Subject: Walking exoskeleton for children, on a wheeled lifting frame

Hello,

We build walking aids to order, each for one child, and sell about 60 a year to clinics and families. We now need a powered exoskeleton that moves the legs of a child who cannot stand, carried on a wheeled frame that lifts the child and that a carer steers from behind.

The child weighs up to 40 kg. The first leg size must fit 240 to 280 mm from hip to knee, 215 to 255 mm from knee to ankle, and hips up to 300 mm wide. Taller children should later use the same frame and drives. The carer brings the child in from the front. The child must be able to sit and rest without being taken out.

The lift is to be rated at 1,400 N over 370 mm. If the power fails it must hold the child, and we must be able to lower it by hand. Supply is 24 V, with six hours of use at 70 W on average.

It is used indoors and on ramps, and must not tip on a 10° slope with the child in it. It has to pass an 800 mm door, and the fixed part should stay under 1,250 mm so that the carer sees over it. It also travels empty in a van whose tail lift is 700 mm deep, and all its wheels must stand on that. Please keep it under 65 kg.

This is a premium product: safety and fit come before price. We are a metalworking and assembly shop. At this number we cannot pay for costly moulds, and one welder makes all our frames.

Regards

## Design

**What the child's weight does to the machine**

A 40 kg child weighs about 400 N. The cases that size things are:

- child hanging in the lift, at the top of its travel
- whole weight on one foot
- whole weight on the seat
- loaded frame on a 10° slope
- a leg held forward in mid-step

**Column behind, open front**

A beam over the child's head would exceed 1,250 mm, since a 40 kg child is about 1.4 m tall. So a column stands behind the child and the legs hang ahead of it, with the hip axis 345 mm ahead of the lift screw. Two side arches carry the castors and leave the front open.

The front castors settle the base. The machine's centre is about 100 mm ahead of the screw (estimate). With the child it is (57×100 + 40×345)/97 = 201 mm ahead, and about 730 mm high with the lift up.

| Front legs | Front wheel contact ahead of screw | Tips forward at | Longest wheel base on tail lift |
|---|---|---|---|
| Fixed, short | 255 mm | about 4° | 627 mm |
| Fixed, long | 405 mm | about 15° | 777 mm, too long |
| Sliding 150 mm | both | 15° in use | 627 mm empty |

The legs slide and latch only at the two ends. A switch in each arch sees whether the leg is right out. Until both agree, the controller keeps every drive locked.

Each front wheel carries about 340 N, 280 mm ahead of the arch's mouth: 95 N m on the 42×22×2 tube, or 53 MPa.

**A lift that holds without power**

Child, carriage and legs weigh about 65 kg, or 640 N. The gear motor gives 0.8 N m, and pulleys of 20 and 40 teeth make that 1.6 N m at the screw.

| Screw, lead 5 mm | Force | Holding |
|---|---|---|
| Trapezoidal, about 35 % | 700 N | by itself |
| Ball, 85 % | 1,710 N | needs a brake |

Only the ball screw reaches 1,400 N. With 24 teeth on the motor it would give 1,420 N, which leaves almost nothing for friction in the guides; 20 teeth make the lift a sixth slower, 17.5 mm/s. A spring-applied 2 N m brake sits on its lower end, where 640 N gives 0.51 N m. A hexagon key through the hood's roof winds the lift down by hand.

Two hollow 25 mm shafts guide four ball bushes. The load ahead makes 640×0.345 = 221 N m. With the blocks 180 mm apart, that is 1,230 N per block. Near the top the shafts see about 63 MPa.

The stops stand 390 mm apart. The end switches act 5 mm above the lower one and 12 mm below the upper one, which leaves 373 mm under power; stops 370 mm apart would leave about 350 mm. At the bottom the carriage clears the seat's brace by 5 mm.

The hip axis travels from 466 to 856 mm. The first leg size, straight, needs 528 to 628 mm, which leaves height for taller children.

**Hips and knees: one drive, four times**

Held straight, 36° forward, the leg needs (2.9×0.26 + 1.7×0.42 + 6.4×0.22)×9.81×sin 36° = 17 N m. Raised level so that the seat can pass, the longest leg needs (2.9×0.285 + 1.7×0.285 + 4×0.12 + 2.4×0.285)×9.81 = 24 N m for about ten seconds. In mid-stance the bent knee stands 55 mm off the line from hip to ankle: 400 N×0.055 = 22 N m for a moment.

A flat 0.16 N m motor through a 100:1 strain wave set gives 12 N m, which is too little. At 160:1 and 78 % it gives 20 N m rated, and 4,800 rpm becomes 180°/s. Peak is 60 N m; the reducer's own rating of 40 N m is passed only in peaks.

The reducer drives the limb through six springs, about 490 N m a radian. They soften footfall, and the two encoders read torque from their twist. At 60 N m they give 7°; at 8° solid teeth meet. A crossed roller bearing of 27.7 kN carries the limb.

**No motor at the ankle**

Another 2.9 kg at the ankle would add 8 N m at the hip with the leg straight and take it to 25 N m. So the ankle has two springs that hold the foot square, and needs no cable.

The shoe lies 112 mm inboard of the link. The whole weight on one foot bends the 10 mm axle with 42 N m, about 430 MPa, so it is tempered 42CrMo4. Its life under repeated steps, with the notch at its collar, has to be worked out before release.

**Fitting the child**

- Thigh and shank bars slide in sockets: 235 to 285 and 210 to 260 mm, in 10 mm steps.
- Four M5 screws under the drum's lid hold each socket, so longer links can follow without opening the gearing.
- Hip width is set on rods. Between the drums it is 232 to 332 mm clear for walking, and up to 412 mm for getting in.
- The sling is padded cloth with nothing hard between the legs.

**Sitting down without getting out**

A seat hangs ahead of the column's foot and swings up 90°, while a link pushes its pan out 139 mm. The lift then lowers the child onto it. The child sits 307 mm ahead of the pivot: 123 N m. The actuator pulls 1,500 N on 89 mm, or 134 N m, and holds 3,000 N.

All this torque goes through the right arm's 20×4 tube: 90 MPa of shear at the lever, several times that at the pin holes, and 180 MPa of bending beyond the bend, hence hardened 42CrMo4.

**Pieces, materials and processes at 60 a year**

| Family | Material | Process | What it asks of the shape |
|---|---|---|---|
| Frame tubes | 6061-T6 | bent soft, welded, aged | wide bends, notched ends |
| Seat arms | 42CrMo4 | bent, drilled, hardened | holes before hardening |
| Brackets, wings, panels | 5052-H32 | laser, folded | one thickness, inside radii |
| Spine, pelvic beam | 6063-T6 | extruded | constant section; a die is modest tooling |
| Plates, bush blocks | 6061-T6 | milled or laser-cut | few set-ups |
| Joint bodies, spider, links | 7075-T6 | turned, milled | round pilots, flat bars |
| Covers, cuff holders, seat pan | PA12 | printed from powder | no mould, so posts and clips are built in |
| Sling, straps, pads | fabric, foam | cut, formed, sewn | flat patterns |

Motors, reducers, bearings, lift screw, actuator, castors, battery, buckles and headrest are bought.

**Power and cables**

A 24 V, 530 Wh pack and the main board sit in the rear case. With 440 Wh a loss of 5 % through age would use up the margin; ageing to 80 % asks for 70×6/0.8 = 525 Wh. The pack's 42 cells of 18×65 mm fit a block of 190×72×110 mm. An energy chain takes power and data to a hub board on the carriage, which fuses each joint at 10 A. One cable runs to each drum and ends in a push-pull plug. The stop button's two contacts each drop one relay in series. Logic stays on.

**Building and servicing it**

1. Weld, age and coat the frame; fit front legs, castors and seat bearings.
2. Build the column on the bench, bring it in from the front and lower it onto its base. Only its base places it; peel shims at head and stay take up weld scatter.
3. Fit the seat.
4. Build the four drives, slide the hips into the pelvic beam, then fit the lower legs.
5. Add trunk, sling and harness, then the hood, and the rear case with its electrics.

A drum's lid comes off without opening the gearing.

**Check against the brief**

What is called missed from here on is not cured in the model that follows; all of it must be before the machine is released.

| Target | Verdict |
|---|---|
| 40 kg child | seat struts missed, see the weak spots; lift brake met by calculation, 0.51 N m against 2 N m; lift guides open until their ball bushes are checked; sling, leg joints, shin cuff guides, seat with its arms and strengthened struts, and ankle axle to be load-tested |
| Leg lengths | met, to within half a 10 mm step |
| Hips 300 mm | met, 332 mm |
| Taller children | prepared; longer links not yet designed |
| Lift 1,400 N, 370 mm | drive met by calculation: 1,710 N, which leaves 310 N for friction in the guides, to be tested; guides not shown: 1,400×0.345/0.18 = 2,680 N per block, or 1,340 N per ball bush, must be compared with the maker's rating; 373 mm between the end switches, only 3 mm to spare, to be measured |
| Hold and lower without power | holding met by calculation, as above; to lower, the key must overcome 2 − 0.51 = about 1.5 N m of brake and the motor's drag, to be tried by hand |
| Entry from front, rest in place | met in layout; rest missed in strength until the seat's struts are stronger, and the seat still needs its load test |
| 24 V, 6 h at 70 W | met by calculation: 530/70 = 7.6 h with a new battery, to be tested; 530×0.8/70 = 6.1 h once it has aged to 80 % leaves nothing for cold or losses, so the test must also show when to change the pack |
| 10° slope | about 15°, to be tested with a dummy; parked there, the front castors' brakes must hold 97×9.81×sin 10° = 165 N, which the same test must show |
| 800 mm door | met while rolling straight, 705 mm over the castor levers; castors that swing round sideways need up to 850 mm; is lining up before the door enough for you? |
| Under 1,250 mm | met, 1,130 mm over the stop button; the headrest rides on the lift and can rise to about 1,400 mm |
| 700 mm tail lift | met, 627 mm |
| Under 65 kg | pieces sum to about 57.5 kg, over our own budget of 50 kg; to be weighed |
| Premium price | not costed |

Weak spots I accept, save where something must change:

- The slot in which each link swings is open and can pinch a finger at either end: missed. A folding gaiter on each side of the link must close it; room for its folds at the slot's ends has to be worked out.
- The joints have no brakes. Gear friction must hold the stance, and the sling catches the child if it yields. That it holds the knee's 22 N m isn't shown: the gear's back-driving torque must be measured, and if it is less, the knees need brakes.
- A front wheel swivelled inward can reach an ankle, so the front castors' direction lock must be on for walking. A switch must see each wheel locked straight before the controller lets the legs step: missed. Its place at the latch, where it sees the wheel and not only the lever, and a lead that follows the leg's slide have to be worked out.
- The controller keeps the heel off the stowed seat, by the joints' angles and the lift's height. It must also keep the lift up while the hips are at their widest, but nothing tells it the width: missed. Each width rod needs a switch; a place where it sees the rod and not the beam round it, and its way to the controller, have to be worked out.
- At the bottom of its travel the carriage closes to 5 mm round the seat's brace and can crush a finger there: missed. A guard must keep fingers out of the gap; it is not in the model yet.
- The hip cables only just reach at the widest setting, so they must be made longer.
- There is no foot rest, so in rest the legs hang back.
- The seat strut's foot sees about 125 MPa at a weld. That is too much for welded 6061 under a child, so the seat's strength is missed: the strut needs a larger tube all the way up, and a post that takes it, worked out for repeated load.

design.py (build123d, millimetres) builds the pieces and their assembly, and ends with product, the parts list, where each made piece names the folder of its shop programs. Part 1 of 6:

FILE: design.py
"""Pediatric walking exoskeleton on a wheeled lifting frame. x: the robot's left, y: backward, z: up."""
import functools
import math

from build123d import *


# ---------------------------------------------------------------- axes and pose
LEFT, RIGHT = 1, -1
HAND = {LEFT: "left", RIGHT: "right"}
LEG_X, HIP_Y, HIP_Z = 200, -335, 636  # the legs' planes and the hip axis
THIGH, SHANK = 255, 220  # as set
THIGH_SHORTEST, SHANK_SHORTEST, LENGTH_TRAVEL = 235, 210, 50  # the small size of links
HIP_ANGLE = {LEFT: -10, RIGHT: 25}
KNEE_ANGLE = {LEFT: 20, RIGHT: 9}
HIP_RANGE, KNEE_RANGE, ANKLE_SWING = (-30, 110), (0, 120), 30
WIDTH_RANGE, INDEX_PITCH = (-30, 60), 10  # it walks from -30 to 20, where the knees pass inside the frame; the wider holes open the legs for seating a child
PLUNGER_THREAD, PLUNGER_TRAVEL, THREADED_BUSH_D = 9, 6, 13  # index plungers M10 x 1 with a pin of 5
LIFT_RANGE, SEAT_SWING = (-170, 220), 90  # low enough for the shortest legs to walk on the floor

# ---------------------------------------------------------------- frame
FRONT_CASTOR, REAR_CASTOR = (300, -280), (264, 254)
ARCH_YAW = math.degrees(math.atan2(FRONT_CASTOR[0] - REAR_CASTOR[0], REAR_CASTOR[1] - FRONT_CASTOR[1]))
ARCH_SPAN = math.dist(FRONT_CASTOR, REAR_CASTOR)
ARCH_Z, ARCH_MOUTH, LEG_PIN_Y, LEG_GIB_Y = 414, -370, -335, -310  # along the arch, from the rear castor
ARCH_TUBE, FRONT_TUBE = (50, 30, 2.5), (42, 22, 2)  # flat oval: depth, width, wall
ARCH_BEND, FRONT_BEND = 75, 63
REAR_SLEEVE, FRONT_SLEEVE = (60, 220, 273), (50, 186, 242)  # diameter, bottom, top
REAR_WHEEL, FRONT_WHEEL = (190, 32, 58), (160, 46, 35)  # diameter, width, trail
STEM_D, STEM_L, STEM_SCREW_Z = 20, 48, 12
CAM_Z, CAM_HEX, CAM_SWING = FRONT_SLEEVE[1] + 34, 8, 30  # the front castors' lever: down locks wheel and swivel, up holds the wheel straight for walking
ARCH_PATH = [(0, ARCH_MOUTH, ARCH_Z), (0, -24, ARCH_Z), (0, 0, 312), (0, 0, REAR_SLEEVE[2])]
LEG_END, LEG_TRAVEL, LEG_STOP_D = -110, 150, 8  # the front legs latch in two places only: pushed in for transport, and drawn right out for use
LEG_SWITCH = (ARCH_TUBE[1] / 2 - ARCH_TUBE[2], LEG_END - LEG_TRAVEL + 6, ARCH_Z - 5.5)  # its face, under the index holes; the leg's tube clears it only when right out
CROSS_WAYS, CROSS_WAY_D = [(-225, -1), (225, -1), (116, 1)], 11  # x, and under or over: the switches' leads run in the cross tube
LINER_L, LEG_PLUG_L, GLIDE_PLAY = LEG_END - LEG_TRAVEL - ARCH_MOUTH, 10, 0.2  # each leg glides in a nylon liner and on a nylon plug, which meet at its full travel
FRONT_PATH = [(0, LEG_END, ARCH_Z), (0, -440, ARCH_Z), (0, -ARCH_SPAN, 272), (0, -ARCH_SPAN, FRONT_SLEEVE[2])]
TIE_Z, TIE_TUBE, FERRULE = 258, (12, 1.5), (16, 1.9, 45)
MAIN_TUBE, CROSS_Y, CROSS_Z, UPRIGHT_X = (35, 2), 178, 412, 66
HANDLE_TUBE, HANDLE_BEND, HANDLE_ROOT, HANDLE_CORNER = (22, 2), 50, 806, (194, 298, 922)
CRADLE_TUBE, CRADLE_BEND, CRADLE_Y, CRADLE_Z, CRADLE_TOP_Y = (28, 2.5), 62, 31, 94, -96  # bends of 2.2 diameters here and on handle and struts
STRUT_TUBE, STRUT_BEND, STRUT_X = (25, 3), 56, 72
POST, POST_WALL, POST_X, POST_LOW, POST_TOP = 30, 2.5, 140, 385, 579
BASE_HALF, BASE_FRONT, BASE_BACK, BASE_LOW, BASE_TOP, BASE_T = 54, -40, 190, 76, 160, 4
STEP_FRONT = 102
BASE_HOLE = (19, 124)
STAY_Z, STAY_T, STAY_SCREWS = 640, 3, [(-30, 622), (30, 622)]
HEAD_SHIM, STAY_SHIM, STAY_WASHER = 3, 2, 1.2  # only the base places the column: above it, shims and wide holes take up the weldment's scatter
CASE_BAR, CASE_BAR_Z, CASE_SCREW_X = (224, 25, 6), (470, 612), 100

# ---------------------------------------------------------------- column and lift
COLUMN_Y, GUIDE_X, GUIDE_D, GUIDE_SEAT = 10, 42, 25, 6
FOOT_T, HEAD_Z, HEAD_T = 14, 1004, 20
FOOT_TOP, HEAD_TOP = BASE_TOP + FOOT_T, HEAD_Z + HEAD_T
FLOAT_Z, BEARING_FLOAT = FOOT_TOP - 9, 2  # the screw's lower bearing slides in its seat, and stands so far off the floor
SPINE_SHIM = 2  # the guide shafts space foot and head plate, and peel shims make up the sawn spine
SPINE_TOP = HEAD_Z - SPINE_SHIM
SPINE_W, SPINE_D, SPINE_Y, SPINE_WALL = 100, 40, 65, 2.5
SPINE_FRONT, SPINE_BACK = SPINE_Y - SPINE_D / 2, SPINE_Y + SPINE_D / 2
SPINE_PORTS = [(x, SPINE_Y + y) for x in (-43, 43) for y in (-13, 13)]
SPINE_WAYS = (FOOT_TOP + 30, 590)  # for cables
SCALE_X, SCALE_Z = -34, range(250, 511, 10)  # a row of dots along the spine, by which the lift's height is read
FOOT_BOLTS = [(x, y) for x in (-37, 37) for y in (-27, 93)]
SCREW_D, SCREW_LEAD, NUT_D, NUT_PCD = 16, 5, 28, 38
BLOCK, BLOCK_Z, BUSH_D, BUSH_L, BUSH_LIP, KEEPER_T = (144, 46, 62), (539, 719), 40, 59, 2.8, 3
KEEPER_SCREWS = [(x, y) for x in (-66, 66) for y in (-17, 17)]
BLOCK_SCREW_Y, CHEEK_T, CHEEK_CLIP = 17, 12, (4, 660)
MOTOR_TEETH, SCREW_TEETH, BELT_CENTRES = 20, 40, 101.55  # HTD 3M belt of 294
MOTOR_Y, MOTOR_FACE, MOTOR_PLATE_T, PULLEY_Z = COLUMN_Y + BELT_CENTRES, 1038, 4, 1043
MOTOR_POSTS = [(x, 112 + y) for x in (-36, 36) for y in (-17, 17)]
COVER_SCREWS = [(x, COLUMN_Y + y) for x in (-15, 15) for y in (-15, 15)]
LIMIT_Z, LIMIT_FACE = (374, 992), COLUMN_Y + BLOCK[1] / 2 + 1  # they see the bush blocks 5 before the lower stop and 12 before the upper, which leaves 373 under power
SPINE_CLIPS = [(8, 30, 835, -1), (6, -30, 840, 1), (4, -30, 820, -1)]  # cable, screw's x and z, the cable's side
HOOD_HALF, HOOD_FRONT, HOOD_NOTCH, HOOD_BACK, HOOD_LOW, HOOD_TOP, HOOD_WALL = 88, -10, 50, 210, 846, 1120, 2.5
HOOD_SCREWS = [(62, 860), (147, 860), (62, 967)]
PANEL_T, PANEL_H, PANEL_SCREW_X, PANEL_SCREW_Z = 2, 156, 30, 60
PANEL_Z = HOOD_LOW + PANEL_H / 2
HOLDER_Z, HOLDER_HALF, HOLDER_SCREW_X, CHAIN_SCREW = 1041, 52, 38, (30, 870)
TRAY_FOOT, TRAY_L, TRAY_LEAN, TRAY_LIP, TRAY_T = (94, -100), 170, 33, 17, 4  # from the holder's screws; a 10 inch tablet lies on it
STOP_Y, STOP_WELL = 160, (56, 10)  # the stop button stands in a well of the roof, where no tablet reaches
HOOD_FALL, KEY_HOLE = 24, 16  # without power, a hexagon key through the roof winds the lift down against its brake

# ---------------------------------------------------------------- seat
SEAT_Y, SEAT_Z, SEAT_BAR_Z, BRACE_Z = -28, 450, 275, 540
SEAT_TUBE, SEAT_BEND, SEAT_ARM_X, SEAT_STUB_X, BRACE_TUBE = (20, 4), 32, 205, 90, (20, 2)
SEAT_BOLT_X, SEAT_HALF, SEAT_LOW, SEAT_HIGH, SEAT_FACE, SEAT_PAD_T, PAN_WALL = (20, 55), 110, 205, 415, -90, 8, 4
SEAT_BEARING_BOLTS, BRACE_FLANGE_BOLTS, CRUSH_SLEEVE_D, RIVET_HEAD = 75, 50, 12, 0.5
CLAMP_HALF, CLAMP_H, SLIDE_BACK, SLIDE_T, RAIL_X, RAIL_Z, RAIL_PLAY = 70, 36, -62, 8, (58, 88), (214, 408), 0.4
PAN_GUIDE_LOW, PAN_HOOK = 231, (9, 5)  # the pan's hooks: how far they reach over the rails
SEAT_LINK_T, SEAT_LINK_ANCHOR, SEAT_LINK_PIN, SEAT_LINK_SHOULDER = 4, (-73, 555), (-74, 395), 6
LINK_LUG_X, LINK_LUG_T = -129, 8
SEAT_LINK_L = math.dist(SEAT_LINK_ANCHOR, SEAT_LINK_PIN)
SEAT_TRAVEL = math.sqrt(SEAT_LINK_L ** 2 - (SEAT_LINK_ANCHOR[1] - SEAT_Z - SEAT_Y + SEAT_LINK_PIN[0]) ** 2) + SEAT_Y - SEAT_LINK_ANCHOR[0] - SEAT_Z + SEAT_LINK_PIN[1]
LEVER, LEVER_ANGLE, LEVER_X, LEVER_T, EYE_GAP, ACTUATOR_PIN, ACTUATOR_STROKE = 105, 60, -107, 4, 21.6, (70, 141), 150
LEVER_HUB_D, LEVER_PINS = 30, (-5.5, 5.5)
LEVER_TIP = (SEAT_Y + LEVER * math.cos(math.radians(LEVER_ANGLE)), SEAT_Z + LEVER * math.sin(math.radians(LEVER_ANGLE)))
ACTUATOR_LENGTH = math.dist(LEVER_TIP, ACTUATOR_PIN)

# ---------------------------------------------------------------- case
CASE_HALF, CASE_SEAM, CASE_BACK, CASE_LOW, CASE_TOP, CASE_WALL = 150, 258, 328, 322, 640, 2.5
CASE_FRONT = CROSS_Y + MAIN_TUBE[0] / 2 + CASE_BAR[2]
CASE_POSTS = [(x, z) for x in (-134, 134) for z in (CASE_LOW + 22, CASE_TOP - 22)]
CASE_SLOT, CASE_SEAT, CASE_COUNTERBORE = (5.5, 4.8), 6, 11  # the lid's screw slots, the floor under each washer and the bore down to it
CASE_PLUG_X, CASE_PLUG_Z, CASE_PLUG_SCREW, CASE_PAD_Z = 116, 565, 25, 465
BATTERY, BATTERY_Z, BATTERY_PAD, PAD_SQUEEZE = (190, 72, 110), 385, (150, 80, 5), 1.5
MAIN_BOARD, MAIN_BOARD_Z, MAIN_BOARD_HOLES = (170, 140), 540, (158, 128)
MAIN_PLUGS = {"battery": (-36, -60), "charger": (66, -61), "switch": (-24, 42), "legs": (72, 0), "interlock": (72, 24), "frame": (-72, 0)}
CASE_SWITCH, CASE_JACK, FUSE_POST = (-40, 590), (40, 590), (-14, -50)

# ---------------------------------------------------------------- pelvis and trunk
ROD_D, ROD_Y, ROD_Z, ROD_END, SPIGOT_D = 20, -203, (626, 661), 32, 16
ROD_BUSH, ROD_BUSH_X = (ROD_D + 0.08, 23, 15), (94, 145)  # each rod runs in two greased PTFE-lined bushes: bore, outside, length, and where they begin
BEAM_HALF, BEAM_FRONT, BEAM_BACK, BEAM_LOW, BEAM_TOP, FLANGE_TOP, FLANGE_T = 160, -220, -186, 606, 680, 718, 12
BEAM_MID, FLANGE_FRONT = sum(ROD_Z) / 2, BEAM_BACK - FLANGE_T
CHEEK_X, CHEEK_SCREW_Z = BLOCK[0] / 2 + CHEEK_T / 2, (BEAM_MID, 689)
WIDTH_PIN_X, WIDTH_STOP_X = 135, 130
BACK_POST, BACK_POST_SCREWS = (70, 8, 681, 955), [(x, z) for x in (-22, 22) for z in (690, 708)]
POST_FRONT = FLANGE_FRONT - BACK_POST[1]
SHELL_SCREWS = [(x, z) for x in (-20, 20) for z in (736, 788)]
BOX_SCREWS, STALK_SCREW_Z = [(-20, 870), (20, 870)], (898, 930)
STALK_PITCH, STALK_TRAVEL = 16, 80  # shoulder bar and headrest go up from hole to hole for a taller child
STALK_HOLES = range(STALK_SCREW_Z[0] - STALK_TRAVEL, STALK_SCREW_Z[1] + 1, STALK_PITCH)
STALK_LOW = STALK_HOLES[0] - 10
BOX_HALF, BOX_BACK, BOX_Z, BOX_H, BOX_WALL, CAP_T = 98, -86, 870, 100, 3, 20
BOX_SLOTS, BOX_SLOT = [(73, 894), (82, 854)], (20, 8, 50)  # in its front, on each side: length, width, slant
WING_SCREWS, WING_X, WING_FRONT, WING_T, WING_ROOT_Z, POST_ARM = [(78, 738), (78, 784)], 102, -282, 5, (720, 800), 90  # the wings bolt behind the back post's arms
WING_STEPS = (0, 14, 28)  # each wing goes outward so far, for a chest up to 240 wide
KNEE_CABLE_LOOP = {  # place and heading; over 700 long from the trunk box, where sitting with the longest thigh takes 640
    LEFT: [((195, -105, 610), (0.2, 0, -1)), ((190, -100, 470), (0, 0, -1)), ((225, -102, 430), (1, 0, 0)), ((258, -104, 468), (0, 0, 1)), ((252, -106, 530), (-0.1, 0, 1)), ((238, -140, 565), (-0.3, -1, 0))],
    RIGHT: [((215, -85, 600), (0.2, 0.1, -1)), ((222, -75, 460), (0, 0, -1)), ((228, -115, 408), (0.1, -1, 0)), ((232, -162, 446), (0, -0.5, 1)), ((230, -212, 478), (0, -1, 0))],
}
HUB_BOARD, HUB_PLUG_X, HUB_PLUG_Y, CABLE_Y, CAP_LIP, CAP_SCREW_Y = (120, 50), (46, 23), 12, -147, 10, -168
BACK_R, BACK_Y, BACK_PAD_T, BACK_LOW = 270, -222, 12, 690
BACK_OUTLINE = [(-92, 0, 20), (92, 0, 20), (100, 130, 150), (66, 218, 120), (0, 264, 55), (-66, 218, 120), (-100, 130, 150)]
VEST_AT, VEST_LEAN, VEST_T, WEB_T = (0, -307, 734), 17, 5, 2
STRAP_AT, STRAP_SPLAY, STRAP_W = (61, 130), 21, 25
BUCKLE_BAR, BUCKLE_L, TONGUE_L, ADJUSTER_L, TAB_L = 6, 40, 30, 14, 45  # a buckle's bars: diameter, the socket's and the tongue's from the swivel, the adjuster's two apart; and the tab that holds it
TURN = (BUCKLE_BAR + WEB_T) / 2  # from a bar's axis to the middle of the webbing that turns round it
ADJUSTER_AT, SHOULDER_PAD, SHOULDER_PAD_T = 26, (50, 106, 50), 3  # up the shoulder strap; the pad: from, to, width
VEST_SWIVEL, VEST_BUCKLE_ANGLE = (WING_X - WEB_T / 2 + TURN, -27, (VEST_T + WEB_T) / 2 + TURN), -42
WAIST_RISE, WAIST_L, WAIST_TAIL = 10, 104, 140  # each waist strap runs back from its swivel to a bolt in the wing
SADDLE_T, SADDLE_PAD_T, SADDLE_HALF, SADDLE_WAIST, SADDLE_R = 3, 8, 58, 38, 58
SADDLE_FRONT, SADDLE_LOW, SADDLE_TOP = -398, 552.5, (676, 668)
SADDLE_CLAMP, SADDLE_SCREW_X = (112, 20, 4), (-45, -15, 15, 45)
BELT_SCREW, BELT_TILT, BELT_REACH, BELT_SPLAY, BELT_TAIL = (138, 704), 35, 70, 12, 110  # each belt runs over a hip, from the beam down and inward to its swivel on the sling
YOKE_Z, YOKE_H, YOKE_T, YOKE_CHORD, YOKE_R, YOKE_FLAT, STEM_HALF = 971, 21, 10, 4.5, 400, 18, 14  # the shoulder bar
YOKE_REACH, YOKE_DROOP, YOKE_BAY, YOKE_TIP = 71, 4.5, 15, 46
EYE, EYE_ALONG, EYE_TILT, LUG_H = (STRAP_W + 3, 7.5), 18, 20, 9  # the slot for each shoulder strap, and the lug over it
HEADREST, HEADREST_Y, HEADREST_Z, STALK_T, STALK_W = (156, 100, 48), -172, 1053, 12, 20

# ---------------------------------------------------------------- joint module: z along the axis, outward from the leg's plane
RATIO, SPLINE_Z, BEARING_Z = 160, 3, -22
LINK_T, PILOT_D, RING_D, SECTOR_R = 12, 96, 122, 81.5
BODY_BOLTS, HUB_BOLTS, BOARD_POST_R = (55, 8), (31, 8), 55  # radius, count
BOARD_POSTS = (90, 225, 315)
CAGE_Z, CAGE_TOP_T, CAGE_T, CAGE_GAP, CAGE_R, SPIDER_T, SPIDER_R = -29, 4, 3, 6, 70, 5, 58
SPIDER_TEETH, TOOTH_R, TOOTH_HALF, SPRING_SWING = (18, 90, 162), 64, 4, 8  # the teeth meet the spacer at 68 N m, before the springs go solid
SPIDER_BEARING, SPIDER_SHOULDER, SPIDER_GROOVE = (35, 47, 7), 19, (16.5, 1.6)  # sealed bearing 61807, and the groove for its circlip DIN 471
CAGE_BOLT_R, CAGE_BOLTS = 65, (-18, 54, 126, 198)
SPRING_R, SPRINGS, SPRING_D, SPRING_WIRE, SPRING_FREE, SPRING_COILS = 44, 6, 12, 2.2, 28.2, 6  # 490 N m a radian in all
WINDOW_L, WINDOW_SHIFT = 28, 0.6  # the spider's windows are set off each way in turn, so the springs oppose each other and leave no dead band
WINDOW_SIDES, SPIDER_CORNER = (36, 52.6), 2.2  # the spider's windows are wide enough to swing past the springs
WINDOW_RELIEF = 3  # rounds the inner corners of the cage's windows, where the limb bends the plate most
SPRING_L = WINDOW_L - WINDOW_SHIFT
STATOR_Z, CUP_FLANGE, CUP_TOP, DRIVER_Z, LIMB_ENCODER_Z = 25, 21, 44.5, 26, -47
DRIVER_BOARD, ENCODER_BOARD, ENCODER_HOLES = (136, 58), 34, 13
SIGNAL_PLUG_R, ENCODER_PLUG_Y = 38, 11  # on the boards
POWER_PLUG, POWER_PLUG_ANGLE, POWER_PLUG_PEG, POWER_PLUG_REACH = (24.5, 29), 62, 10.05, (12, 27)  # a right-angle header, whose plug lies flat on the board: from its pins to its peg, to the contacts and to where the wires leave
GUARD_R, GUARD_Z, GUARD_T, GUARD_TOP, GUARD_ARC = (37.5, 70.5), 17, 1.2, (27.5, 36), 112
BRIDGE_R, PHASE_ANGLES, PHASE_PAD = 55, (-24, 1, 26), (-2, 6.5)  # the driver's half bridges, and the motor lead's pad in each
DRUM_R, DRUM_IN, DRUM_OUT, DRUM_WALL, TRIM_Z, EAR_R = 85, -54, 56, 2.5, 53, 76
HIP_EARS, KNEE_EARS, HIP_LEAD_HOLE, KNEE_LEAD_HOLE = (150, 190, 295), (45, 115, 200), 235, 150  # degrees forward from straight down
HIP_SEAM, KNEE_SEAM, STOP_MARGIN = -6.3, -14, 24.5
EAR_SPIGOT, LEAD_CLIPS = (6, 3), (48, 62)  # they place the lid with its encoder on the fixed plate, and hold its lead down
NOSE_SEAM, NOSE_HOLE, KNEE_RECESSES = 78, (70, 56), (62, (-152, -128))
HIP_PLUG, KNEE_PLUG = (-66, 70, 16), (-134, 126, 29)  # x, y, z; angle, radius, z
TEARDROP = [(42, 86, 25), (95, 66, 24), (87, 22, 40), (-8, -38, 22), (-42, -4, 22)]
TEARDROP_EYE, TEARDROP_SCREW = [(32, 66, 12), (66, 20, 14), (-5, -27, 14), (-28, -2, 14)], (69, 60)
KNEE_RING, SOCKET_D, SOCKET_WALL, SOCKET_NUT = (28.5, 34.5), 14, 4, 17

# ---------------------------------------------------------------- links, cuffs and feet: x forward, y up the link
BAR_W, BAR_TIP, SOCKET_ROOT, SOCKET_END, SOCKET_HALF_T, SLIDE_PLAY = 40, 63, 62, 149, 16, 0.1
SOCKET_OUTLINE = [(-26, -SOCKET_ROOT, 6), (-34, -78, 10), (-31, -SOCKET_END, 6), (31, -SOCKET_END, 6), (34, -78, 10), (26, -SOCKET_ROOT, 6)]
SOCKET_SCREWS = [(-26.5, -96), (26.5, -96), (-25.5, -141), (25.5, -141)]
FOOT_SCREWS, FOOT_HALF, FOOT_END = [(x, -68.5) for x in (-20, -7, 7, 20)], 26, 75
INDEX_S, STOP_SCREW, CUFF_SCREWS = 128, (11, 141), [(-16, -130), (16, -130)]
LEG_LINE = -112  # thigh cuff, shin cuff and shoe lie on it, so far inboard of the links
THIGH_CUFF, SHIN_CUFF, CUFF_T = (5, LEG_LINE, 50, 116, 214), (42, LEG_LINE, 46, 70, 163), 5  # centre x, z, radius, from, to
THIGH_SHELL, SHIN_SHELL = (230, 45, 15), (90, 45, 35)  # degrees from the inner side toward the front: middle, half its arc, half the arc of its strap tunnel
THIGH_SHELL_R, THIGH_SHELL_GAP, LAYER_GAP = 75, 8, 0.2  # the shell takes a thigh 420 round; a small one's cuff stands so far off it, on the tunnel's roof
THIGH_RIB, THIGH_RIB_R = 17, 60  # the rib behind the shell: its depth from the shell's face at the tunnel's end, and its radius there
THIGH_SLIT, SHIN_SLIT = (60, 85), (0, -24)  # where cuff and strap open, and the middle of the tab that shuts them
CUFF_STRAP_W, SHELL_T = 50, 5
SHIN_Y, SHIN_BAND, SHIN_SIDE_Z, SHIN_FRONT_X, SHIN_PIN_X, SHIN_TAIL = -123, (40, 18), -34.3, 110, 46, 8
SHIN_PITCH, SHIN_DEPTH, SHIN_WIDTH = 7, (-35, 14), (-7, 14)  # forward, from the cuff as drawn, and toward the other leg
ANKLE_R, ANKLE_SIDES, ANKLE_NECK, HANGER_Z, HANGER_T, COVER_T = 41, (-29, 17), 58, -9.2, 8, 14
ANKLE_LOBE, ANKLE_STOP_R, ANKLE_STOP_D, ANKLE_SCREWS = (19, -6, 4), 20, 8, (22, 49)  # the lobes: x, top, radius
AXLE_D, AXLE_L, AXLE_FILLET, AXLE_COLLAR, AXLE_PLAY, AXLE_END_HOLE = 10, 16.2, 1, (20, 2), 0.02, (5, 11.5)  # the ankle's journal; its length counts from the hanger
AXLE_SEAT_D, AXLE_SEAT_FILLET, AXLE_TAIL, AXLE_PITCH, AXLE_RELIEF = 12, 0.5, 15.5, 1, (5.2, -7.5, -5.5)  # its seat in the hanger, with M12x1 beyond; the relief: root, from, to
ANKLE_SPRING, ANKLE_SPRING_L, ANKLE_SPRING_FREE, ANKLE_COILS = (14, 2), 36, 41, 8  # 1.1 N m hold the foot square, and 4 at the stops
TAPPET_D, TAPPET_PLAY, TAPPET_HEAD, TAPPET_TRAVEL, SPRING_BRIDGE, SPRING_BRIDGE_SCREW = 8, 0.16, 3, 11, (54, 8, 15), 7
BRIDGE_SCREWS, BRIDGE_W, BRIDGE_T, BRIDGE_TOP, CUP_SCREWS = [(-14, -55), (14, -55)], 50, 6, -43, [(x, z) for x in (-18, 18) for z in (-27, 27)]
SOLE_Y, SOLE_T, CUP_Z, CUP_W, CUP_WALL, STRAP_PIVOT, STRAP_LEAN = -68, 6, LEG_LINE, 92, 5, (14, -56), 12
TREAD_Y, TREAD_T = SOLE_Y - SOLE_T - BRIDGE_T, 3
STITCH, BINDING = (1, 0.25), 4  # width and depth of a seam in cloth, and how far a bound edge's seam lies from the edge

X, Y, Z = Vector(1, 0, 0), Vector(0, 1, 0), Vector(0, 0, 1)
CUT = Mode.SUBTRACT


# ================================================================ drawing aids
def rounded(points, radii, closed):
    """Lines through the points, with an arc of its radius at each corner."""
    points, ends, edges = [Vector(p) for p in points], [], []
    for k, (p, r) in enumerate(zip(points, radii)):
        if not r or not closed and k in (0, len(points) - 1):
            ends.append((p, None, p))
            continue
        a, b = (points[k - 1] - p).normalized(), (points[(k + 1) % len(points)] - p).normalized()
        half = math.radians(a.get_angle(b)) / 2
        ends.append((p + a * (r / math.tan(half)), p + (a + b).normalized() * (r / math.sin(half) - r), p + b * (r / math.tan(half))))
    for k, (start, mid, end) in enumerate(ends):
        if mid is not None:
            edges.append(Edge.make_three_point_arc(start, mid, end))
        if (closed or k + 1 < len(ends)) and (ends[(k + 1) % len(ends)][0] - end).length > 1e-6:
            edges.append(Edge.make_line(end, ends[(k + 1) % len(ends)][0]))
    return Wire(edges)


def outline(points, plane=Plane.XY):
    """A flat face through corners (u, v) or (u, v, radius)."""
    if sum(a[0] * b[1] - a[1] * b[0] for a, b in zip(points, [*points[1:], points[0]])) < 0:
        points = points[::-1]
    return plane * Face(rounded([p[:2] for p in points], [p[2] if len(p) > 2 else 0 for p in points], True))


def oblong(u0, u1, v0, v1, r=0):
    return [(u0, v0, r), (u1, v0, r), (u1, v1, r), (u0, v1, r)]


def broken(profile, c=0.4):
    """A turned section (r, z), drawn anticlockwise, with a lead-in chamfer on every square outside corner."""
    out = []
    for k, p in enumerate(profile):
        a, b = (Vector(q) - Vector(p) for q in (profile[k - 1], profile[(k + 1) % len(profile)]))
        if p[0] and b.cross(a).Z > 0 and abs(a.dot(b)) < 1e-6 and min(a.length, b.length) > 2.2 * c:
            out += [tuple(round(v, 3) for v in Vector(p) + way.normalized() * c)[:2] for way in (a, b)]
        else:
            out.append(p)
    return out


def section(profile):
    return outline(profile, Plane.XZ)


def side_view(x):
    """The plane at x, with y across and z up."""
    return Plane.YZ.offset(x)


def front_view(y):
    """The plane at y, with x across and z up; it faces forward."""
    return Plane.XZ.offset(-y)


def level(z):
    return Plane.XY.offset(z)


def pin(start, way, d, length):
    return Solid.make_cylinder(d / 2, length, Plane(Vector(start), z_dir=way))


def block(x0, x1, y0, y1, z0, z1):
    return Solid.make_box(x1 - x0, y1 - y0, z1 - z0, Plane((x0, y0, z0)))


def sunk(start, way, m, length):
    """The hole for a countersunk screw, ISO 10642."""
    d, head = {3: 3.4, 4: 4.5, 5: 5.5, 6: 6.6, 8: 9}[m], 2.24 * m
    return Solid.make_cone(head / 2, d / 2, (head - d) / 2, Plane(Vector(start), z_dir=way)).fuse(pin(start, way, d, length))


def hexagon(across, z, height):
    with BuildPart() as prism:
        with BuildSketch(level(z)):
            RegularPolygon(across / 2, 6, major_radius=False)
        extrude(amount=height)
    return prism.part


def polar(r, degrees):
    return r * math.cos(math.radians(degrees)), r * math.sin(math.radians(degrees))


def ring_of(r, count, first=0):
    return [polar(r, first + 360 * k / count) for k in range(count)]


def swung(r, degrees):
    """A point of a joint, so many degrees forward from straight down."""
    return polar(r, degrees - 90)


def sector(r, start, end, z):
    arc = Edge.make_three_point_arc(*[(*swung(r, a), z) for a in (start, (start + end) / 2, end)])
    return Face(Wire([Edge.make_line((0, 0, z), arc @ 0), arc, Edge.make_line(arc @ 1, (0, 0, z))]))


def bent_tube(path, bend, size):
    """Round tube (d, wall), or flat-oval tube (depth, width, wall) on edge, along a path."""
    heading = (Vector(path[1]) - Vector(path[0])).normalized()
    with BuildPart() as tube:
        with BuildSketch(Plane(path[0], x_dir=Z, z_dir=heading) if len(size) == 3 else Plane(path[0], z_dir=heading)):
            if len(size) == 3:
                SlotOverall(size[0], size[1])
                SlotOverall(size[0] - 2 * size[2], size[1] - 2 * size[2], mode=CUT)
            else:
                Circle(size[0] / 2)
                Circle(size[0] / 2 - size[1], mode=CUT)
        sweep(path=rounded(path, [bend] * len(path), False))
    return tube.part


def straight_tube(size, start, end):
    with BuildPart() as tube:
        with BuildSketch(level(start)):
            Circle(size[0] / 2)
            Circle(size[0] / 2 - size[1], mode=CUT)
        extrude(amount=end - start)
    return tube.part


def folded(path, radius, t):
    """The edge view (x, z) of a sheet whose middle follows the path, with that inside radius at each bend."""
    points = [Vector(p) for p in path]
    ways = [(b - a).normalized() for a, b in zip(points, points[1:])]
    sides = []
    for side in (1, -1):
        row = []
        for k, p in enumerate(points):
            a, b = ways[max(k - 1, 0)], ways[min(k, len(ways) - 1)]
            shift = (Z.cross(a) + Z.cross(b)) * (side * t / 2 / (1 + a.dot(b)))
            row.append(((p + shift).X, (p + shift).Y, 0 if a is b else radius + t * (side * a.cross(b).Z < 0)))
        sides.append(row)
    return outline(sides[0] + sides[1][::-1], Plane.XZ)


def curved(radius, t, start, end, y0, y1):
    """Sheet rolled about the y axis to that inside radius, from one angle to the other, counted from -z toward +x."""
    return Solid.revolve(outline(oblong(y0, y1, -radius - t, -radius), Plane.YZ), end - start, Axis((0, 0, 0), -Y)).rotate(Axis.Y, -start)


def fan(points, radius):
    """The prism that cuts an outline squarely through a sheet rolled about the y axis."""
    faces = [outline(points).transform_geometry(Matrix([[f, 0, 0, 0], [0, 1, 0, 0], [0, 0, 1, -f * radius], [0, 0, 0, 1]])) for f in (0.3, 1.3)]
    return Solid.make_loft([f.outer_wire() for f in faces], ruled=True)


def stitches(lines, z):
    """Seams along these lines, in the face at z."""
    with BuildPart() as seams:
        with BuildSketch(level(z)):
            for start, end in lines:
                SlotCenterPoint(tuple((Vector(start) + Vector(end)) / 2), end, STITCH[0])
        extrude(amount=STITCH[1], both=True)
    return seams.part


def border(points):
    """The lines round an outline."""
    return [(a, b) for a, b in zip(points, [*points[1:], points[0]])]


def inside_of(points, d):
    """The corners of an outline, drawn anticlockwise, moved so far inward."""
    moved = []
    for before, (u, v, *r), after in zip([points[-1], *points], points, [*points[1:], points[0]]):
        a, b = (Vector(u, v) - Vector(before[:2])).normalized(), (Vector(after[:2]) - Vector(u, v)).normalized()
        p = Vector(u, v) + Z.cross(a + b) * (d / (1 + a.dot(b)))
        moved.append((p.X, p.Y, r[0] - d * math.copysign(1, a.cross(b).Z) if any(r) else 0))
    return moved


def hem(points, d, z):
    """The seam that runs so far inside an outline, in the face at z."""
    with BuildPart() as seam:
        with BuildSketch(level(z)):
            add(outline(inside_of(points, d)))
            add(outline(inside_of(points, d + STITCH[0])), mode=CUT)
        extrude(amount=STITCH[1], both=True)
    return seam.part


def trimmed(fold, d, t):
    """The edge view of a bent sheet, so much shorter at both ends, and t thick about the same middle."""
    path, radius, whole = fold
    start, end = (Vector(a) + (Vector(b) - Vector(a)).normalized() * d for a, b in (path[:2], path[:-3:-1]))
    return folded([start, *path[1:-1], end], radius + (whole - t) / 2, t)


def bound(body, t):
    """A bent pad with its binding's seam on both faces; body draws it for an inset and a thickness."""
    with BuildPart() as pad:
        add(body(0, t))
        add(body(BINDING, t + 1) - body(BINDING + STITCH[0], t + 2), mode=CUT)
        add(body(BINDING / 2, t - 2 * STITCH[1]))
    return pad.part


def other_hand(part):
    with BuildPart() as twin:
        add(part.mirror(Plane.YZ))
    return twin.part


def frame_at(point, way=Z, across=None):
    return Location(Plane(Vector(point), x_dir=across, z_dir=way))


def arch_x(y):
    return REAR_CASTOR[0] + (REAR_CASTOR[1] - y) * math.tan(math.radians(ARCH_YAW))


def arch_frame(side):
    return Location((side * REAR_CASTOR[0], REAR_CASTOR[1], 0), (0, 0, side * ARCH_YAW))


VEST_FRAME = Location(VEST_AT, (90 - VEST_LEAN, 0, 0))


def strap_frame(side):
    """x runs up the shoulder strap, from the vest's face."""
    return VEST_FRAME * Location((side * STRAP_AT[0], STRAP_AT[1], VEST_T / 2), (0, 0, 90 - side * STRAP_SPLAY))


def waist_frame(side):
    """x runs back along the waist strap from its swivel, and z outward."""
    return frame_at((VEST_FRAME * Pos(side * VEST_SWIVEL[0], *VEST_SWIVEL[1:])).position, side * X, Vector(0, *polar(1, WAIST_RISE)))


def belt_frame(side):
    """x runs outward and up through the belt's screw, and z backward."""
    return frame_at((side * BELT_SCREW[0], 0, BELT_SCREW[1]), Y, Vector(side, 0, math.tan(math.radians(BELT_TILT))))


# ================================================================ welded frame
LEG_STOP_Y, LEG_STOP_L = LEG_END + LEG_PLUG_L + LEG_STOP_D / 2, ARCH_TUBE[1] - ARCH_TUBE[2]


def oval(size, inset):
    """A flat oval on edge, so far inside that size."""
    with BuildSketch() as face:
        SlotOverall(size[0] - 2 * inset, size[1] - 2 * inset, rotation=90)
    return face.sketch


def arch(side):
    with BuildPart() as tube:
        add(bent_tube(ARCH_PATH, ARCH_BEND, ARCH_TUBE))
        add([pin((0, y, ARCH_Z), -side * X, d, 20) for y, d in ((LEG_PIN_Y, 10.5), (LEG_GIB_Y, 10.5), (LEG_STOP_Y, LEG_STOP_D + 0.1))], mode=CUT)  # for the front leg's index pin, gib screw and stop
        add(pin((0, *LEG_SWITCH[1:]), -side * X, 8, 20), mode=CUT)  # M8 x 1 for the leg's switch
    return tube.part


def make_left_arch():
    return arch(LEFT)


def make_right_arch():
    return other_hand(arch(LEFT))


def make_front_leg():
    with BuildPart() as tube:
        add(bent_tube(FRONT_PATH, FRONT_BEND, FRONT_TUBE))
        add([pin((-20, LEG_PIN_Y + u, ARCH_Z), X, 5.2, 40) for u in (0, LEG_TRAVEL)], mode=CUT)  # index holes
    return tube.part


def make_leg_stop():
    """Welded flush into the arch."""
    with BuildPart() as rod:
        add(pin((0, 0, 0), Z, LEG_STOP_D, LEG_STOP_L))
    return rod.part


def make_arch_collar():
    """Its liner lies in the arch, where the gib screw also keys it."""
    with BuildPart() as collar:
        extrude(front_view(0) * oval(ARCH_TUBE, -1), 7)
        extrude(front_view(0) * oval(ARCH_TUBE, ARCH_TUBE[2] + 0.1), -LINER_L)
        extrude(front_view(0) * oval(FRONT_TUBE, -GLIDE_PLAY), LINER_L, both=True, mode=CUT)
        fillet(collar.edges().group_by(Axis.Y)[0], 1.2)
        add([pin((-20, y - ARCH_MOUTH, 0), X, 10.5, 40) for y in (LEG_PIN_Y, LEG_GIB_Y)], mode=CUT)
    return collar.part


def make_leg_plug():
    """In the front leg's inner end."""
    with BuildPart() as plug:
        extrude(front_view(0) * oval(ARCH_TUBE, ARCH_TUBE[2] + GLIDE_PLAY), -LEG_PLUG_L)
        chamfer(plug.edges().group_by(Axis.Y)[-1], 1)
        extrude(front_view(0) * oval(FRONT_TUBE, FRONT_TUBE[2] + 0.1), 20)
        extrude(front_view(-20) * oval(FRONT_TUBE, FRONT_TUBE[2] + 2.5), -20 - LEG_PLUG_L / 2, mode=CUT)
    return plug.part


PIN_BOSS = broken([(5, 0), (9, 0), (9, PLUNGER_THREAD), (5, PLUNGER_THREAD)])


def make_pin_boss():
    with BuildPart() as boss:
        revolve(section(PIN_BOSS), Axis.Z)
    return boss.part


def sleeve_section(size):
    return broken([(STEM_D / 2, size[1]), (size[0] / 2, size[1]), (size[0] / 2, size[2]), (STEM_D / 2, size[2])], 1)


def castor_sleeve(size):
    """Drilled out from below to lighten it."""
    d, low, top = size
    with BuildPart() as part:
        revolve(section(sleeve_section(size)), Axis.Z)
        add([pin((x, y, low), Z, (d - STEM_D) / 2 - 6, top - low - 6) for x, y in ring_of((d + STEM_D) / 4, 4, 45)], mode=CUT)
    return part.part


def make_front_sleeve():
    with BuildPart() as part:
        add(castor_sleeve(FRONT_SLEEVE))
        add([pin((0, 0, FRONT_SLEEVE[1] + STEM_SCREW_Z), -Y, 6, 30), pin((-30, 0, CAM_Z), X, 10.5, 60)], mode=CUT)  # stem screw, and the brake's lever from either side
    return part.part


def make_rear_sleeve():
    with BuildPart() as part:
        add(castor_sleeve(REAR_SLEEVE))
        add(pin((0, 0, REAR_SLEEVE[1] + STEM_SCREW_Z), -X, 6, 35), mode=CUT)  # stem screw
    return part.part


TIE_HALF = REAR_CASTOR[0] - REAR_SLEEVE[0] / 2
CROSS_HALF = arch_x(CROSS_Y) - ARCH_TUBE[1] / 2 / math.cos(math.radians(ARCH_YAW))
UPRIGHT_LOW, UPRIGHT_TOP = CROSS_Z + 6, HEAD_Z - HEAD_SHIM - 3


def make_tie_rod():
    return straight_tube(TIE_TUBE, 15 - TIE_HALF, TIE_HALF - 15)


def make_tie_ferrule():
    return straight_tube(FERRULE, 0, FERRULE[2])


def make_cross_tube():
    with BuildPart() as tube:
        add(straight_tube(MAIN_TUBE, -CROSS_HALF - 5, CROSS_HALF + 5))
        for end in (1, -1):  # mitred to the arches
            split(bisect_by=Plane((0, 0, end * CROSS_HALF), z_dir=(math.tan(math.radians(ARCH_YAW)), 0, end)), keep=Keep.BOTTOM)
        add([pin((0, 0, x), way * Y, CROSS_WAY_D, MAIN_TUBE[0]) for x, way in CROSS_WAYS], mode=CUT)
    return tube.part


UPRIGHT_NOTCH = ((-20, 0, CROSS_Z), X, MAIN_TUBE[0], 40)


def make_upright():
    with BuildPart() as tube:
        add(straight_tube(MAIN_TUBE, UPRIGHT_LOW, UPRIGHT_TOP))
        add(pin(*UPRIGHT_NOTCH), mode=CUT)
    return tube.part


UPRIGHT_PLUG = broken([(4, -20), (15.45, -20), (15.45, -3), (17.5, -3), (17.5, 0), (4, 0)])


def make_upright_plug():
    with BuildPart() as plug:
        revolve(section(UPRIGHT_PLUG), Axis.Z)
    return plug.part


def both_sides(half):
    return [*half, *[(-x, y, z) for x, y, z in half[::-1]]]


HANDLE_WAY = (Vector(HANDLE_CORNER) - Vector(UPRIGHT_X, CROSS_Y, HANDLE_ROOT)).normalized()
HANDLE_PATH = both_sides([tuple(Vector(UPRIGHT_X, CROSS_Y, HANDLE_ROOT) + HANDLE_WAY * 11), HANDLE_CORNER])
HANDLE_NOTCHES = [((side * UPRIGHT_X, CROSS_Y, HANDLE_ROOT - 8), Z, MAIN_TUBE[0], 50) for side in HAND]
CRADLE_PATH = both_sides([(arch_x(CRADLE_TOP_Y), CRADLE_TOP_Y, ARCH_Z - 17), (294, -68, 300), (232, CRADLE_Y, CRADLE_Z)])
CRADLE_NOTCHES = [((side * arch_x(CRADLE_TOP_Y - 22), CRADLE_TOP_Y - 22, ARCH_Z - (ARCH_TUBE[0] - ARCH_TUBE[1]) / 2), Vector(polar(1, 90 + side * ARCH_YAW)), ARCH_TUBE[1], 50) for side in HAND]
STRUT_PATH = [(POST_X, SEAT_Y, POST_LOW + 15), (POST_X, SEAT_Y, 352), (STRUT_X, CRADLE_Y, 297), (STRUT_X, CRADLE_Y, CRADLE_Z + 7)]
STRUT_NOTCH = ((STRUT_X - 16, CRADLE_Y, CRADLE_Z), X, CRADLE_TUBE[0], 32)


def make_handle():
    with BuildPart() as tube:
        add(bent_tube(HANDLE_PATH, HANDLE_BEND, HANDLE_TUBE))
        add([pin(*notch) for notch in HANDLE_NOTCHES], mode=CUT)
    return tube.part


def make_cradle_tube():
    with BuildPart() as tube:
        add(bent_tube(CRADLE_PATH, CRADLE_BEND, CRADLE_TUBE))
        add([pin(*notch) for notch in CRADLE_NOTCHES], mode=CUT)
    return tube.part


def make_left_strut():
    with BuildPart() as tube:
        add(bent_tube(STRUT_PATH, STRUT_BEND, STRUT_TUBE))
        add(pin(*STRUT_NOTCH), mode=CUT)
    return tube.part


def make_right_strut():
    return other_hand(make_left_strut())


def make_seat_post():
    with BuildPart() as post:
        with BuildSketch(level(POST_LOW)):
            RectangleRounded(POST, POST, 4)
            RectangleRounded(POST - 2 * POST_WALL, POST - 2 * POST_WALL, 4 - POST_WALL, mode=CUT)
        extrude(amount=POST_TOP - POST_LOW)
        add(pin((-POST, 0, SEAT_Z), X, SEAT_TUBE[0] + 1, 2 * POST), mode=CUT)
        for way in (1, -1):
            add(pin((-POST, 0, SEAT_Z + way * SEAT_BEARING_BOLTS / 2), X, CRUSH_SLEEVE_D + 0.1, 2 * POST), mode=CUT)
            add(pin((0, 0, BRACE_Z + way * BRACE_FLANGE_BOLTS / 2), -X, 6, POST), mode=CUT)  # for a rivet nut
        add(pin((0, 0, BRACE_Z - BRACE_FLANGE_BOLTS / 2), X, 6.5, POST), mode=CUT)
    return post.part


BRACE_FACE = POST_X - POST / 2 - RIVET_HEAD
BRACE_HALF = BRACE_FACE - 0.1


def make_post_brace():
    return straight_tube(BRACE_TUBE, -BRACE_HALF, BRACE_HALF)


BASE_FOLD = ([(x * (BASE_HALF - BASE_T / 2), z) for x, z in ((-1, BASE_LOW), (-1, BASE_TOP - BASE_T / 2), (1, BASE_TOP - BASE_T / 2), (1, BASE_LOW))], 5, BASE_T)


def make_base_bracket():
    with BuildPart() as bracket:
        extrude(folded(*BASE_FOLD), 2 * BASE_BACK, both=True)
        extrude(outline([(BASE_FRONT, BASE_LOW), (BASE_BACK, BASE_LOW), (BASE_BACK, BASE_LOW + 10), (128, 140), (104, 140), (104, BASE_TOP + 1), (BASE_FRONT, BASE_TOP + 1)], side_view(0)), 60, both=True, mode=Mode.INTERSECT)
        with BuildSketch(side_view(0)):  # straddles the cradle tube
            with Locations((CRADLE_Y, CRADLE_Z - 20)):
                SlotCenterToCenter(40, CRADLE_TUBE[0] + 0.1, rotation=90)
        extrude(amount=60, both=True, mode=CUT)
        add(pin((0, COLUMN_Y, BASE_TOP - 10), Z, 80, 20), mode=CUT)  # the brake hangs through
        add([pin((x, y, BASE_TOP - 10), Z, 6.6, 20) for x, y in FOOT_BOLTS], mode=CUT)
        add(pin((-BASE_HALF, *BASE_HOLE), X, 8.5, 2 * BASE_HALF), mode=CUT)
    return bracket.part


def make_base_front():
    with BuildPart() as plate:
        extrude(outline([(-BASE_HALF, BASE_LOW), (BASE_HALF, BASE_LOW), (BASE_HALF, BASE_TOP, 9), (-BASE_HALF, BASE_TOP, 9)]), BASE_T)
    return plate.part

def make_kerb_step():
    with BuildPart() as plate:
        extrude(outline(oblong(BASE_T - BASE_HALF, BASE_HALF - BASE_T, STEP_FRONT, BASE_BACK, 2)), BASE_T)
    return plate.part


STAY_FACE = SPINE_BACK + STAY_SHIM
STAY_FOLD = ([(STAY_FACE + STAY_T / 2, STAY_Z - 30), (STAY_FACE + STAY_T / 2, STAY_Z - STAY_T / 2), (CROSS_Y - 5, STAY_Z - STAY_T / 2)], 4, STAY_T)


def make_column_stay():
    """x runs backward here."""
    with BuildPart() as stay:
        extrude(folded(*STAY_FOLD), 70, both=True)
        extrude(outline([(0, -40), (130, -40), (150, -62), (200, -62), (200, 62), (150, 62), (130, 40), (0, 40)]), STAY_Z + 1, mode=Mode.INTERSECT)
        add([pin((CROSS_Y, side * UPRIGHT_X, STAY_Z - 10), Z, MAIN_TUBE[0], 20) for side in HAND], mode=CUT)
        add([pin((STAY_FACE, x, z), X, 8.5, STAY_T) for x, z in STAY_SCREWS], mode=CUT)
    return stay.part


def make_case_bar():
    with BuildPart() as bar:
        with BuildSketch():
            RectangleRounded(CASE_BAR[0], CASE_BAR[1], 4)
            with GridLocations(2 * CASE_SCREW_X, 1, 2, 1):
                Circle(2.5, mode=CUT)
        extrude(amount=CASE_BAR[2])
    return bar.part


def make_actuator_lug():
    """Stands on the cradle tube."""
    y, z = ACTUATOR_PIN
    with BuildPart() as lug:
        extrude(outline([(CRADLE_Y - 22, CRADLE_Z + 1), (CRADLE_Y + 26, CRADLE_Z + 1), (y + 15, z - 1, 10), (y - 1, z + 14, 10)]), LEVER_T)
        with Locations((CRADLE_Y, CRADLE_Z)):
            Hole(CRADLE_TUBE[0] / 2)
        with Locations(ACTUATOR_PIN):
            Hole(3.15)
    return lug.part


# ================================================================ seat
SEAT_ARM_PATH = [(SEAT_STUB_X, 0, SEAT_Z), (SEAT_ARM_X, 0, SEAT_Z), (SEAT_ARM_X, 0, SEAT_BAR_Z), (4, 0, SEAT_BAR_Z)]
SEAT_BOLTS = [(side * x, SEAT_BAR_Z) for side in HAND for x in SEAT_BOLT_X]
SLIDE_FRONT = SLIDE_BACK - SLIDE_T


def make_seat_arm():
    with BuildPart() as tube:
        add(bent_tube(SEAT_ARM_PATH, SEAT_BEND, SEAT_TUBE))
        add([pin((u - LEVER_X, 0, SEAT_Z - 15), Z, 6, 30) for u in LEVER_PINS], mode=CUT)  # for the lever's spring pins
        add([pin((x, -15, SEAT_BAR_Z), Y, 6.1, 30) for x in SEAT_BOLT_X], mode=CUT)
    return tube.part


LEVER_HUB_HALF = EYE_GAP / 2 + LEVER_T + 1
LEVER_HUB = broken([p[:2] for p in oblong(SEAT_TUBE[0] / 2 + 0.05, LEVER_HUB_D / 2, -LEVER_HUB_HALF, LEVER_HUB_HALF)])


def make_lever_hub():
    with BuildPart() as hub:
        revolve(section(LEVER_HUB), Axis.Z)
        add([pin((0, -20, z), Y, 6, 40) for z in LEVER_PINS], mode=CUT)
    return hub.part


def make_lever_cheek():
    """Hollowed on one edge, where it passes the bearing's bolt."""
    with BuildPart() as cheek:
        with BuildSketch():
            Circle(LEVER_HUB_D / 2 + 4)
            add(outline([(0, -19), (40, -19, 40), (LEVER + 9, -9, 8), (LEVER + 9, 9, 8), (28, 11, 20), (10, 16), (0, 16)]))
            Circle(LEVER_HUB_D / 2 + 0.05, mode=CUT)
            with Locations((LEVER, 0)):
                Circle(3.15, mode=CUT)
        extrude(amount=LEVER_T)
    return cheek.part


def make_seat_clamp():
    """Joins the two arms, which lie in its channel."""
    with BuildPart() as clamp:
        add(block(-CLAMP_HALF, CLAMP_HALF, -CLAMP_H / 2, CLAMP_H / 2, 0, SEAT_Y + 2 - SLIDE_BACK))
        add(block(-CLAMP_HALF, CLAMP_HALF, -SEAT_TUBE[0] / 2 - 0.05, SEAT_TUBE[0] / 2 + 0.05, SEAT_Y - SEAT_TUBE[0] / 2 - SLIDE_BACK, 50), mode=CUT)
        add(through([(x, 0) for x, z in SEAT_BOLTS], 6.1), mode=CUT)
    return clamp.part


def make_seat_slide():
    """Two rails and their cross bar."""
    (inner, outer), (low, high) = RAIL_X, RAIL_Z
    right = [(inner, SEAT_BAR_Z - CLAMP_H / 2, 6), (inner, low, 4), (outer, low, 25), (outer, high, 4), (inner, high, 4), (inner, SEAT_BAR_Z + CLAMP_H / 2, 6)]
    with BuildPart() as slide:
        extrude(outline(right + [(-x, z, r) for x, z, r in right[::-1]]), SLIDE_T)
        add([sunk((x, z, SLIDE_T), -Z, 6, SLIDE_T) for x, z in SEAT_BOLTS], mode=CUT)
    return slide.part


def make_link_lug():
    """On the front of the right post."""
    (y, z), face = SEAT_LINK_ANCHOR, SEAT_Y - POST / 2
    with BuildPart() as lug:
        extrude(outline([(face, z - 20), (face, z + 20), (y - 8, z + 8, 8), (y - 8, z - 8, 8)]), LINK_LUG_T)
        with Locations(SEAT_LINK_ANCHOR):
            Hole(2)
    return lug.part


def make_seat_link():
    with BuildPart() as link:
        with BuildSketch():
            with Locations((SEAT_LINK_L / 2, 0)):
                SlotCenterToCenter(SEAT_LINK_L, 14)
                with GridLocations(SEAT_LINK_L, 1, 2, 1):
                    Circle(2.65, mode=CUT)
        extrude(amount=SEAT_LINK_T)
    return link.part


def seat_outline(inset):
    half, low, high = SEAT_HALF - inset, SEAT_LOW + inset, SEAT_HIGH - inset
    return [(-half, low, 60 - inset), (half, low, 60 - inset), (half, high, 20 - inset), (-half, high, 20 - inset)]


PAN_PIVOT = (LINK_LUG_X + SEAT_LINK_SHOULDER, *SEAT_LINK_PIN)


def make_seat_pan():
    floor, front, back, wall = SEAT_FACE + PAN_WALL - 1, SLIDE_FRONT - RAIL_PLAY, SLIDE_BACK + RAIL_PLAY, RAIL_X[1] + RAIL_PLAY
    reach, lip = PAN_HOOK
    with BuildPart() as pan:
        extrude(outline(seat_outline(0), front_view(SEAT_FACE)), -36)
        fillet(pan.edges().group_by(Axis.Y)[0], 8)
        extrude(outline(seat_outline(PAN_WALL), front_view(SEAT_FACE + PAN_WALL)), -40, mode=CUT)
        for side in HAND:  # guides that hook round the rails, and ribs that ride on them
            extrude(outline([(side * x, y) for x, y, _ in oblong(wall - reach, wall + lip, floor, back + lip)], level(PAN_GUIDE_LOW)), SEAT_HIGH - PAN_GUIDE_LOW - 3)
            for x, half in ((SEAT_BOLT_X[0], 2), (RAIL_X[0] + 5, 4)):
                add(block(side * x - half, side * x + half, floor, front, SEAT_LOW + 3, SEAT_HIGH - 3))
        add([block(-wall, wall, front, back, PAN_GUIDE_LOW - 1, SEAT_HIGH), block(reach - wall, wall - reach, front, SEAT_Y, RAIL_Z[1], SEAT_HIGH)], mode=CUT)
        add(pin(PAN_PIVOT, X, 14, -PAN_PIVOT[0] - wall - 1))  # for the link's pin
        add(pin(PAN_PIVOT, X, 5, 10), mode=CUT)
    return pan.part


QUILT_BORDER = [(-84, 231, 34), (84, 231, 34), (84, 389, 14), (-84, 389, 14)]
QUILT = [((-82, z), (82, z)) for z in range(262, 375, 28)] + [((x, 235), (x, 387)) for x in range(-60, 61, 30)]


def make_seat_cushion():
    with BuildPart() as cushion:
        extrude(outline(seat_outline(12)), SEAT_PAD_T)
        add([stitches(QUILT, SEAT_PAD_T), hem(QUILT_BORDER, 0, SEAT_PAD_T)], mode=CUT)
    return cushion.part


# ================================================================ column and carriage
SPINE_ROOM = [(sx * x, sy * y) for sx, sy, order in ((1, 1, 1), (-1, 1, -1), (-1, -1, 1), (1, -1, -1)) for x, y in ((SPINE_W / 2 - SPINE_WALL, 7.5), (40, 7.5), (37.5, 10), (37.5, 14.5), (26, 14.5), (24, SPINE_D / 2 - SPINE_WALL))[::order]]  # thick where it is tapped
SPINE_OUTSIDE = oblong(-SPINE_W / 2, SPINE_W / 2, -SPINE_D / 2, SPINE_D / 2, 5)


def make_spine():
    with BuildPart() as spine:
        extrude(outline(SPINE_OUTSIDE, level(FOOT_TOP)), SPINE_TOP - FOOT_TOP)
        extrude(outline(SPINE_ROOM), HEAD_Z, mode=CUT)
        for x, y in SPINE_PORTS:  # screw ports, tapped at both ends
            add([pin((x, y - SPINE_Y, 0), Z, 5, HEAD_Z), pin((x, y - SPINE_Y, FOOT_TOP), Z, 6, 20), pin((x, y - SPINE_Y, SPINE_TOP), -Z, 6, 20)], mode=CUT)
        add([pin((0, 0, z), -Y, 8, 30) for z in LIMIT_Z], mode=CUT)
        add([pin((side * PANEL_SCREW_X, 0, PANEL_Z + z), -Y, 4, 30) for side in HAND for z in (-PANEL_SCREW_Z, PANEL_SCREW_Z)], mode=CUT)
        add([pin((x, 0, z), Y, 4, 30) for x, z in (*STAY_SCREWS, CHAIN_SCREW, *[clip[1:3] for clip in SPINE_CLIPS])], mode=CUT)
        add([pin((0, 0, z), Y, 16, 30) for z in SPINE_WAYS], mode=CUT)
        add([pin((SCALE_X, -SPINE_D / 2, z), Y, 3.2, 1) for z in SCALE_Z], mode=CUT)
    return spine.part


BRAKE_SCREWS = [(x, COLUMN_Y + y) for x, y in ring_of(33, 3, -90)]
FLOAT_SEAT = FOOT_TOP - FLOAT_Z + BEARING_FLOAT


def make_foot_plate():
    with BuildPart() as plate:
        extrude(outline(oblong(-58, 58, -36, 102, 8)), FOOT_T)
        for x in (-GUIDE_X, GUIDE_X):
            add([pin((x, COLUMN_Y, FOOT_T), -Z, GUIDE_D, GUIDE_SEAT), sunk((x, COLUMN_Y, 0), Z, 8, FOOT_T)], mode=CUT)
        add([pin((0, COLUMN_Y, FOOT_T), -Z, 26, FLOAT_SEAT), pin((0, COLUMN_Y, 0), Z, 20, FOOT_T)], mode=CUT)  # floating bearing 6000
        add([sunk((x, y, 0), Z, 6, FOOT_T) for x, y in SPINE_PORTS], mode=CUT)
        add([pin((x, y, 0), Z, 6, FOOT_T) for x, y in FOOT_BOLTS] + [pin((x, y, 0), Z, 4, FOOT_T) for x, y in BRAKE_SCREWS], mode=CUT)
    return plate.part


def make_head_plate():
    """Under the hood."""
    half, front, back = HOOD_HALF - HOOD_WALL - 1, HOOD_FRONT + HOOD_WALL + 0.5, CROSS_Y + 18
    right = [(20, -14, 10), (28, front, 10), (62, front, 8), (62, 140, 10), (half, 160, 10), (half, back, 10), (44, back, 10), (36, 146, 10)]
    with BuildPart() as plate:
        extrude(outline(right + [(-x, y, r) for x, y, r in right[::-1]]), HEAD_T)
        for side in HAND:
            add([pin((side * GUIDE_X, COLUMN_Y, 0), Z, GUIDE_D, GUIDE_SEAT), pin((side * GUIDE_X, COLUMN_Y, 0), Z, 9, HEAD_T), pin((side * UPRIGHT_X, CROSS_Y, 0), Z, 13, HEAD_T)], mode=CUT)
        add([pin((0, COLUMN_Y, HEAD_T), -Z, 28, 16), pin((0, COLUMN_Y, 0), Z, 24, HEAD_T)], mode=CUT)  # two bearings 7001
        add([pin((0, MOTOR_Y, 0), Z, 48, HEAD_T)] + [pin((x, y, 0), Z, 6.6, HEAD_T) for x, y in SPINE_PORTS], mode=CUT)
        add([pin((x, y, 0), Z, 5, HEAD_T) for x, y in MOTOR_POSTS] + [pin((x, y, HEAD_T), -Z, 4, 12) for x, y in COVER_SCREWS], mode=CUT)
    return plate.part


def make_bearing_cover():
    with BuildPart() as cover:
        with BuildSketch():
            RectangleRounded(42, 42, 6)
            Circle(12.5, mode=CUT)
            with Locations([(x, y - COLUMN_Y) for x, y in COVER_SCREWS]):
                Circle(2.25, mode=CUT)
        extrude(amount=3)
    return cover.part


LIFT_MOTOR_SCREWS = ring_of(17.5, 4, 45)
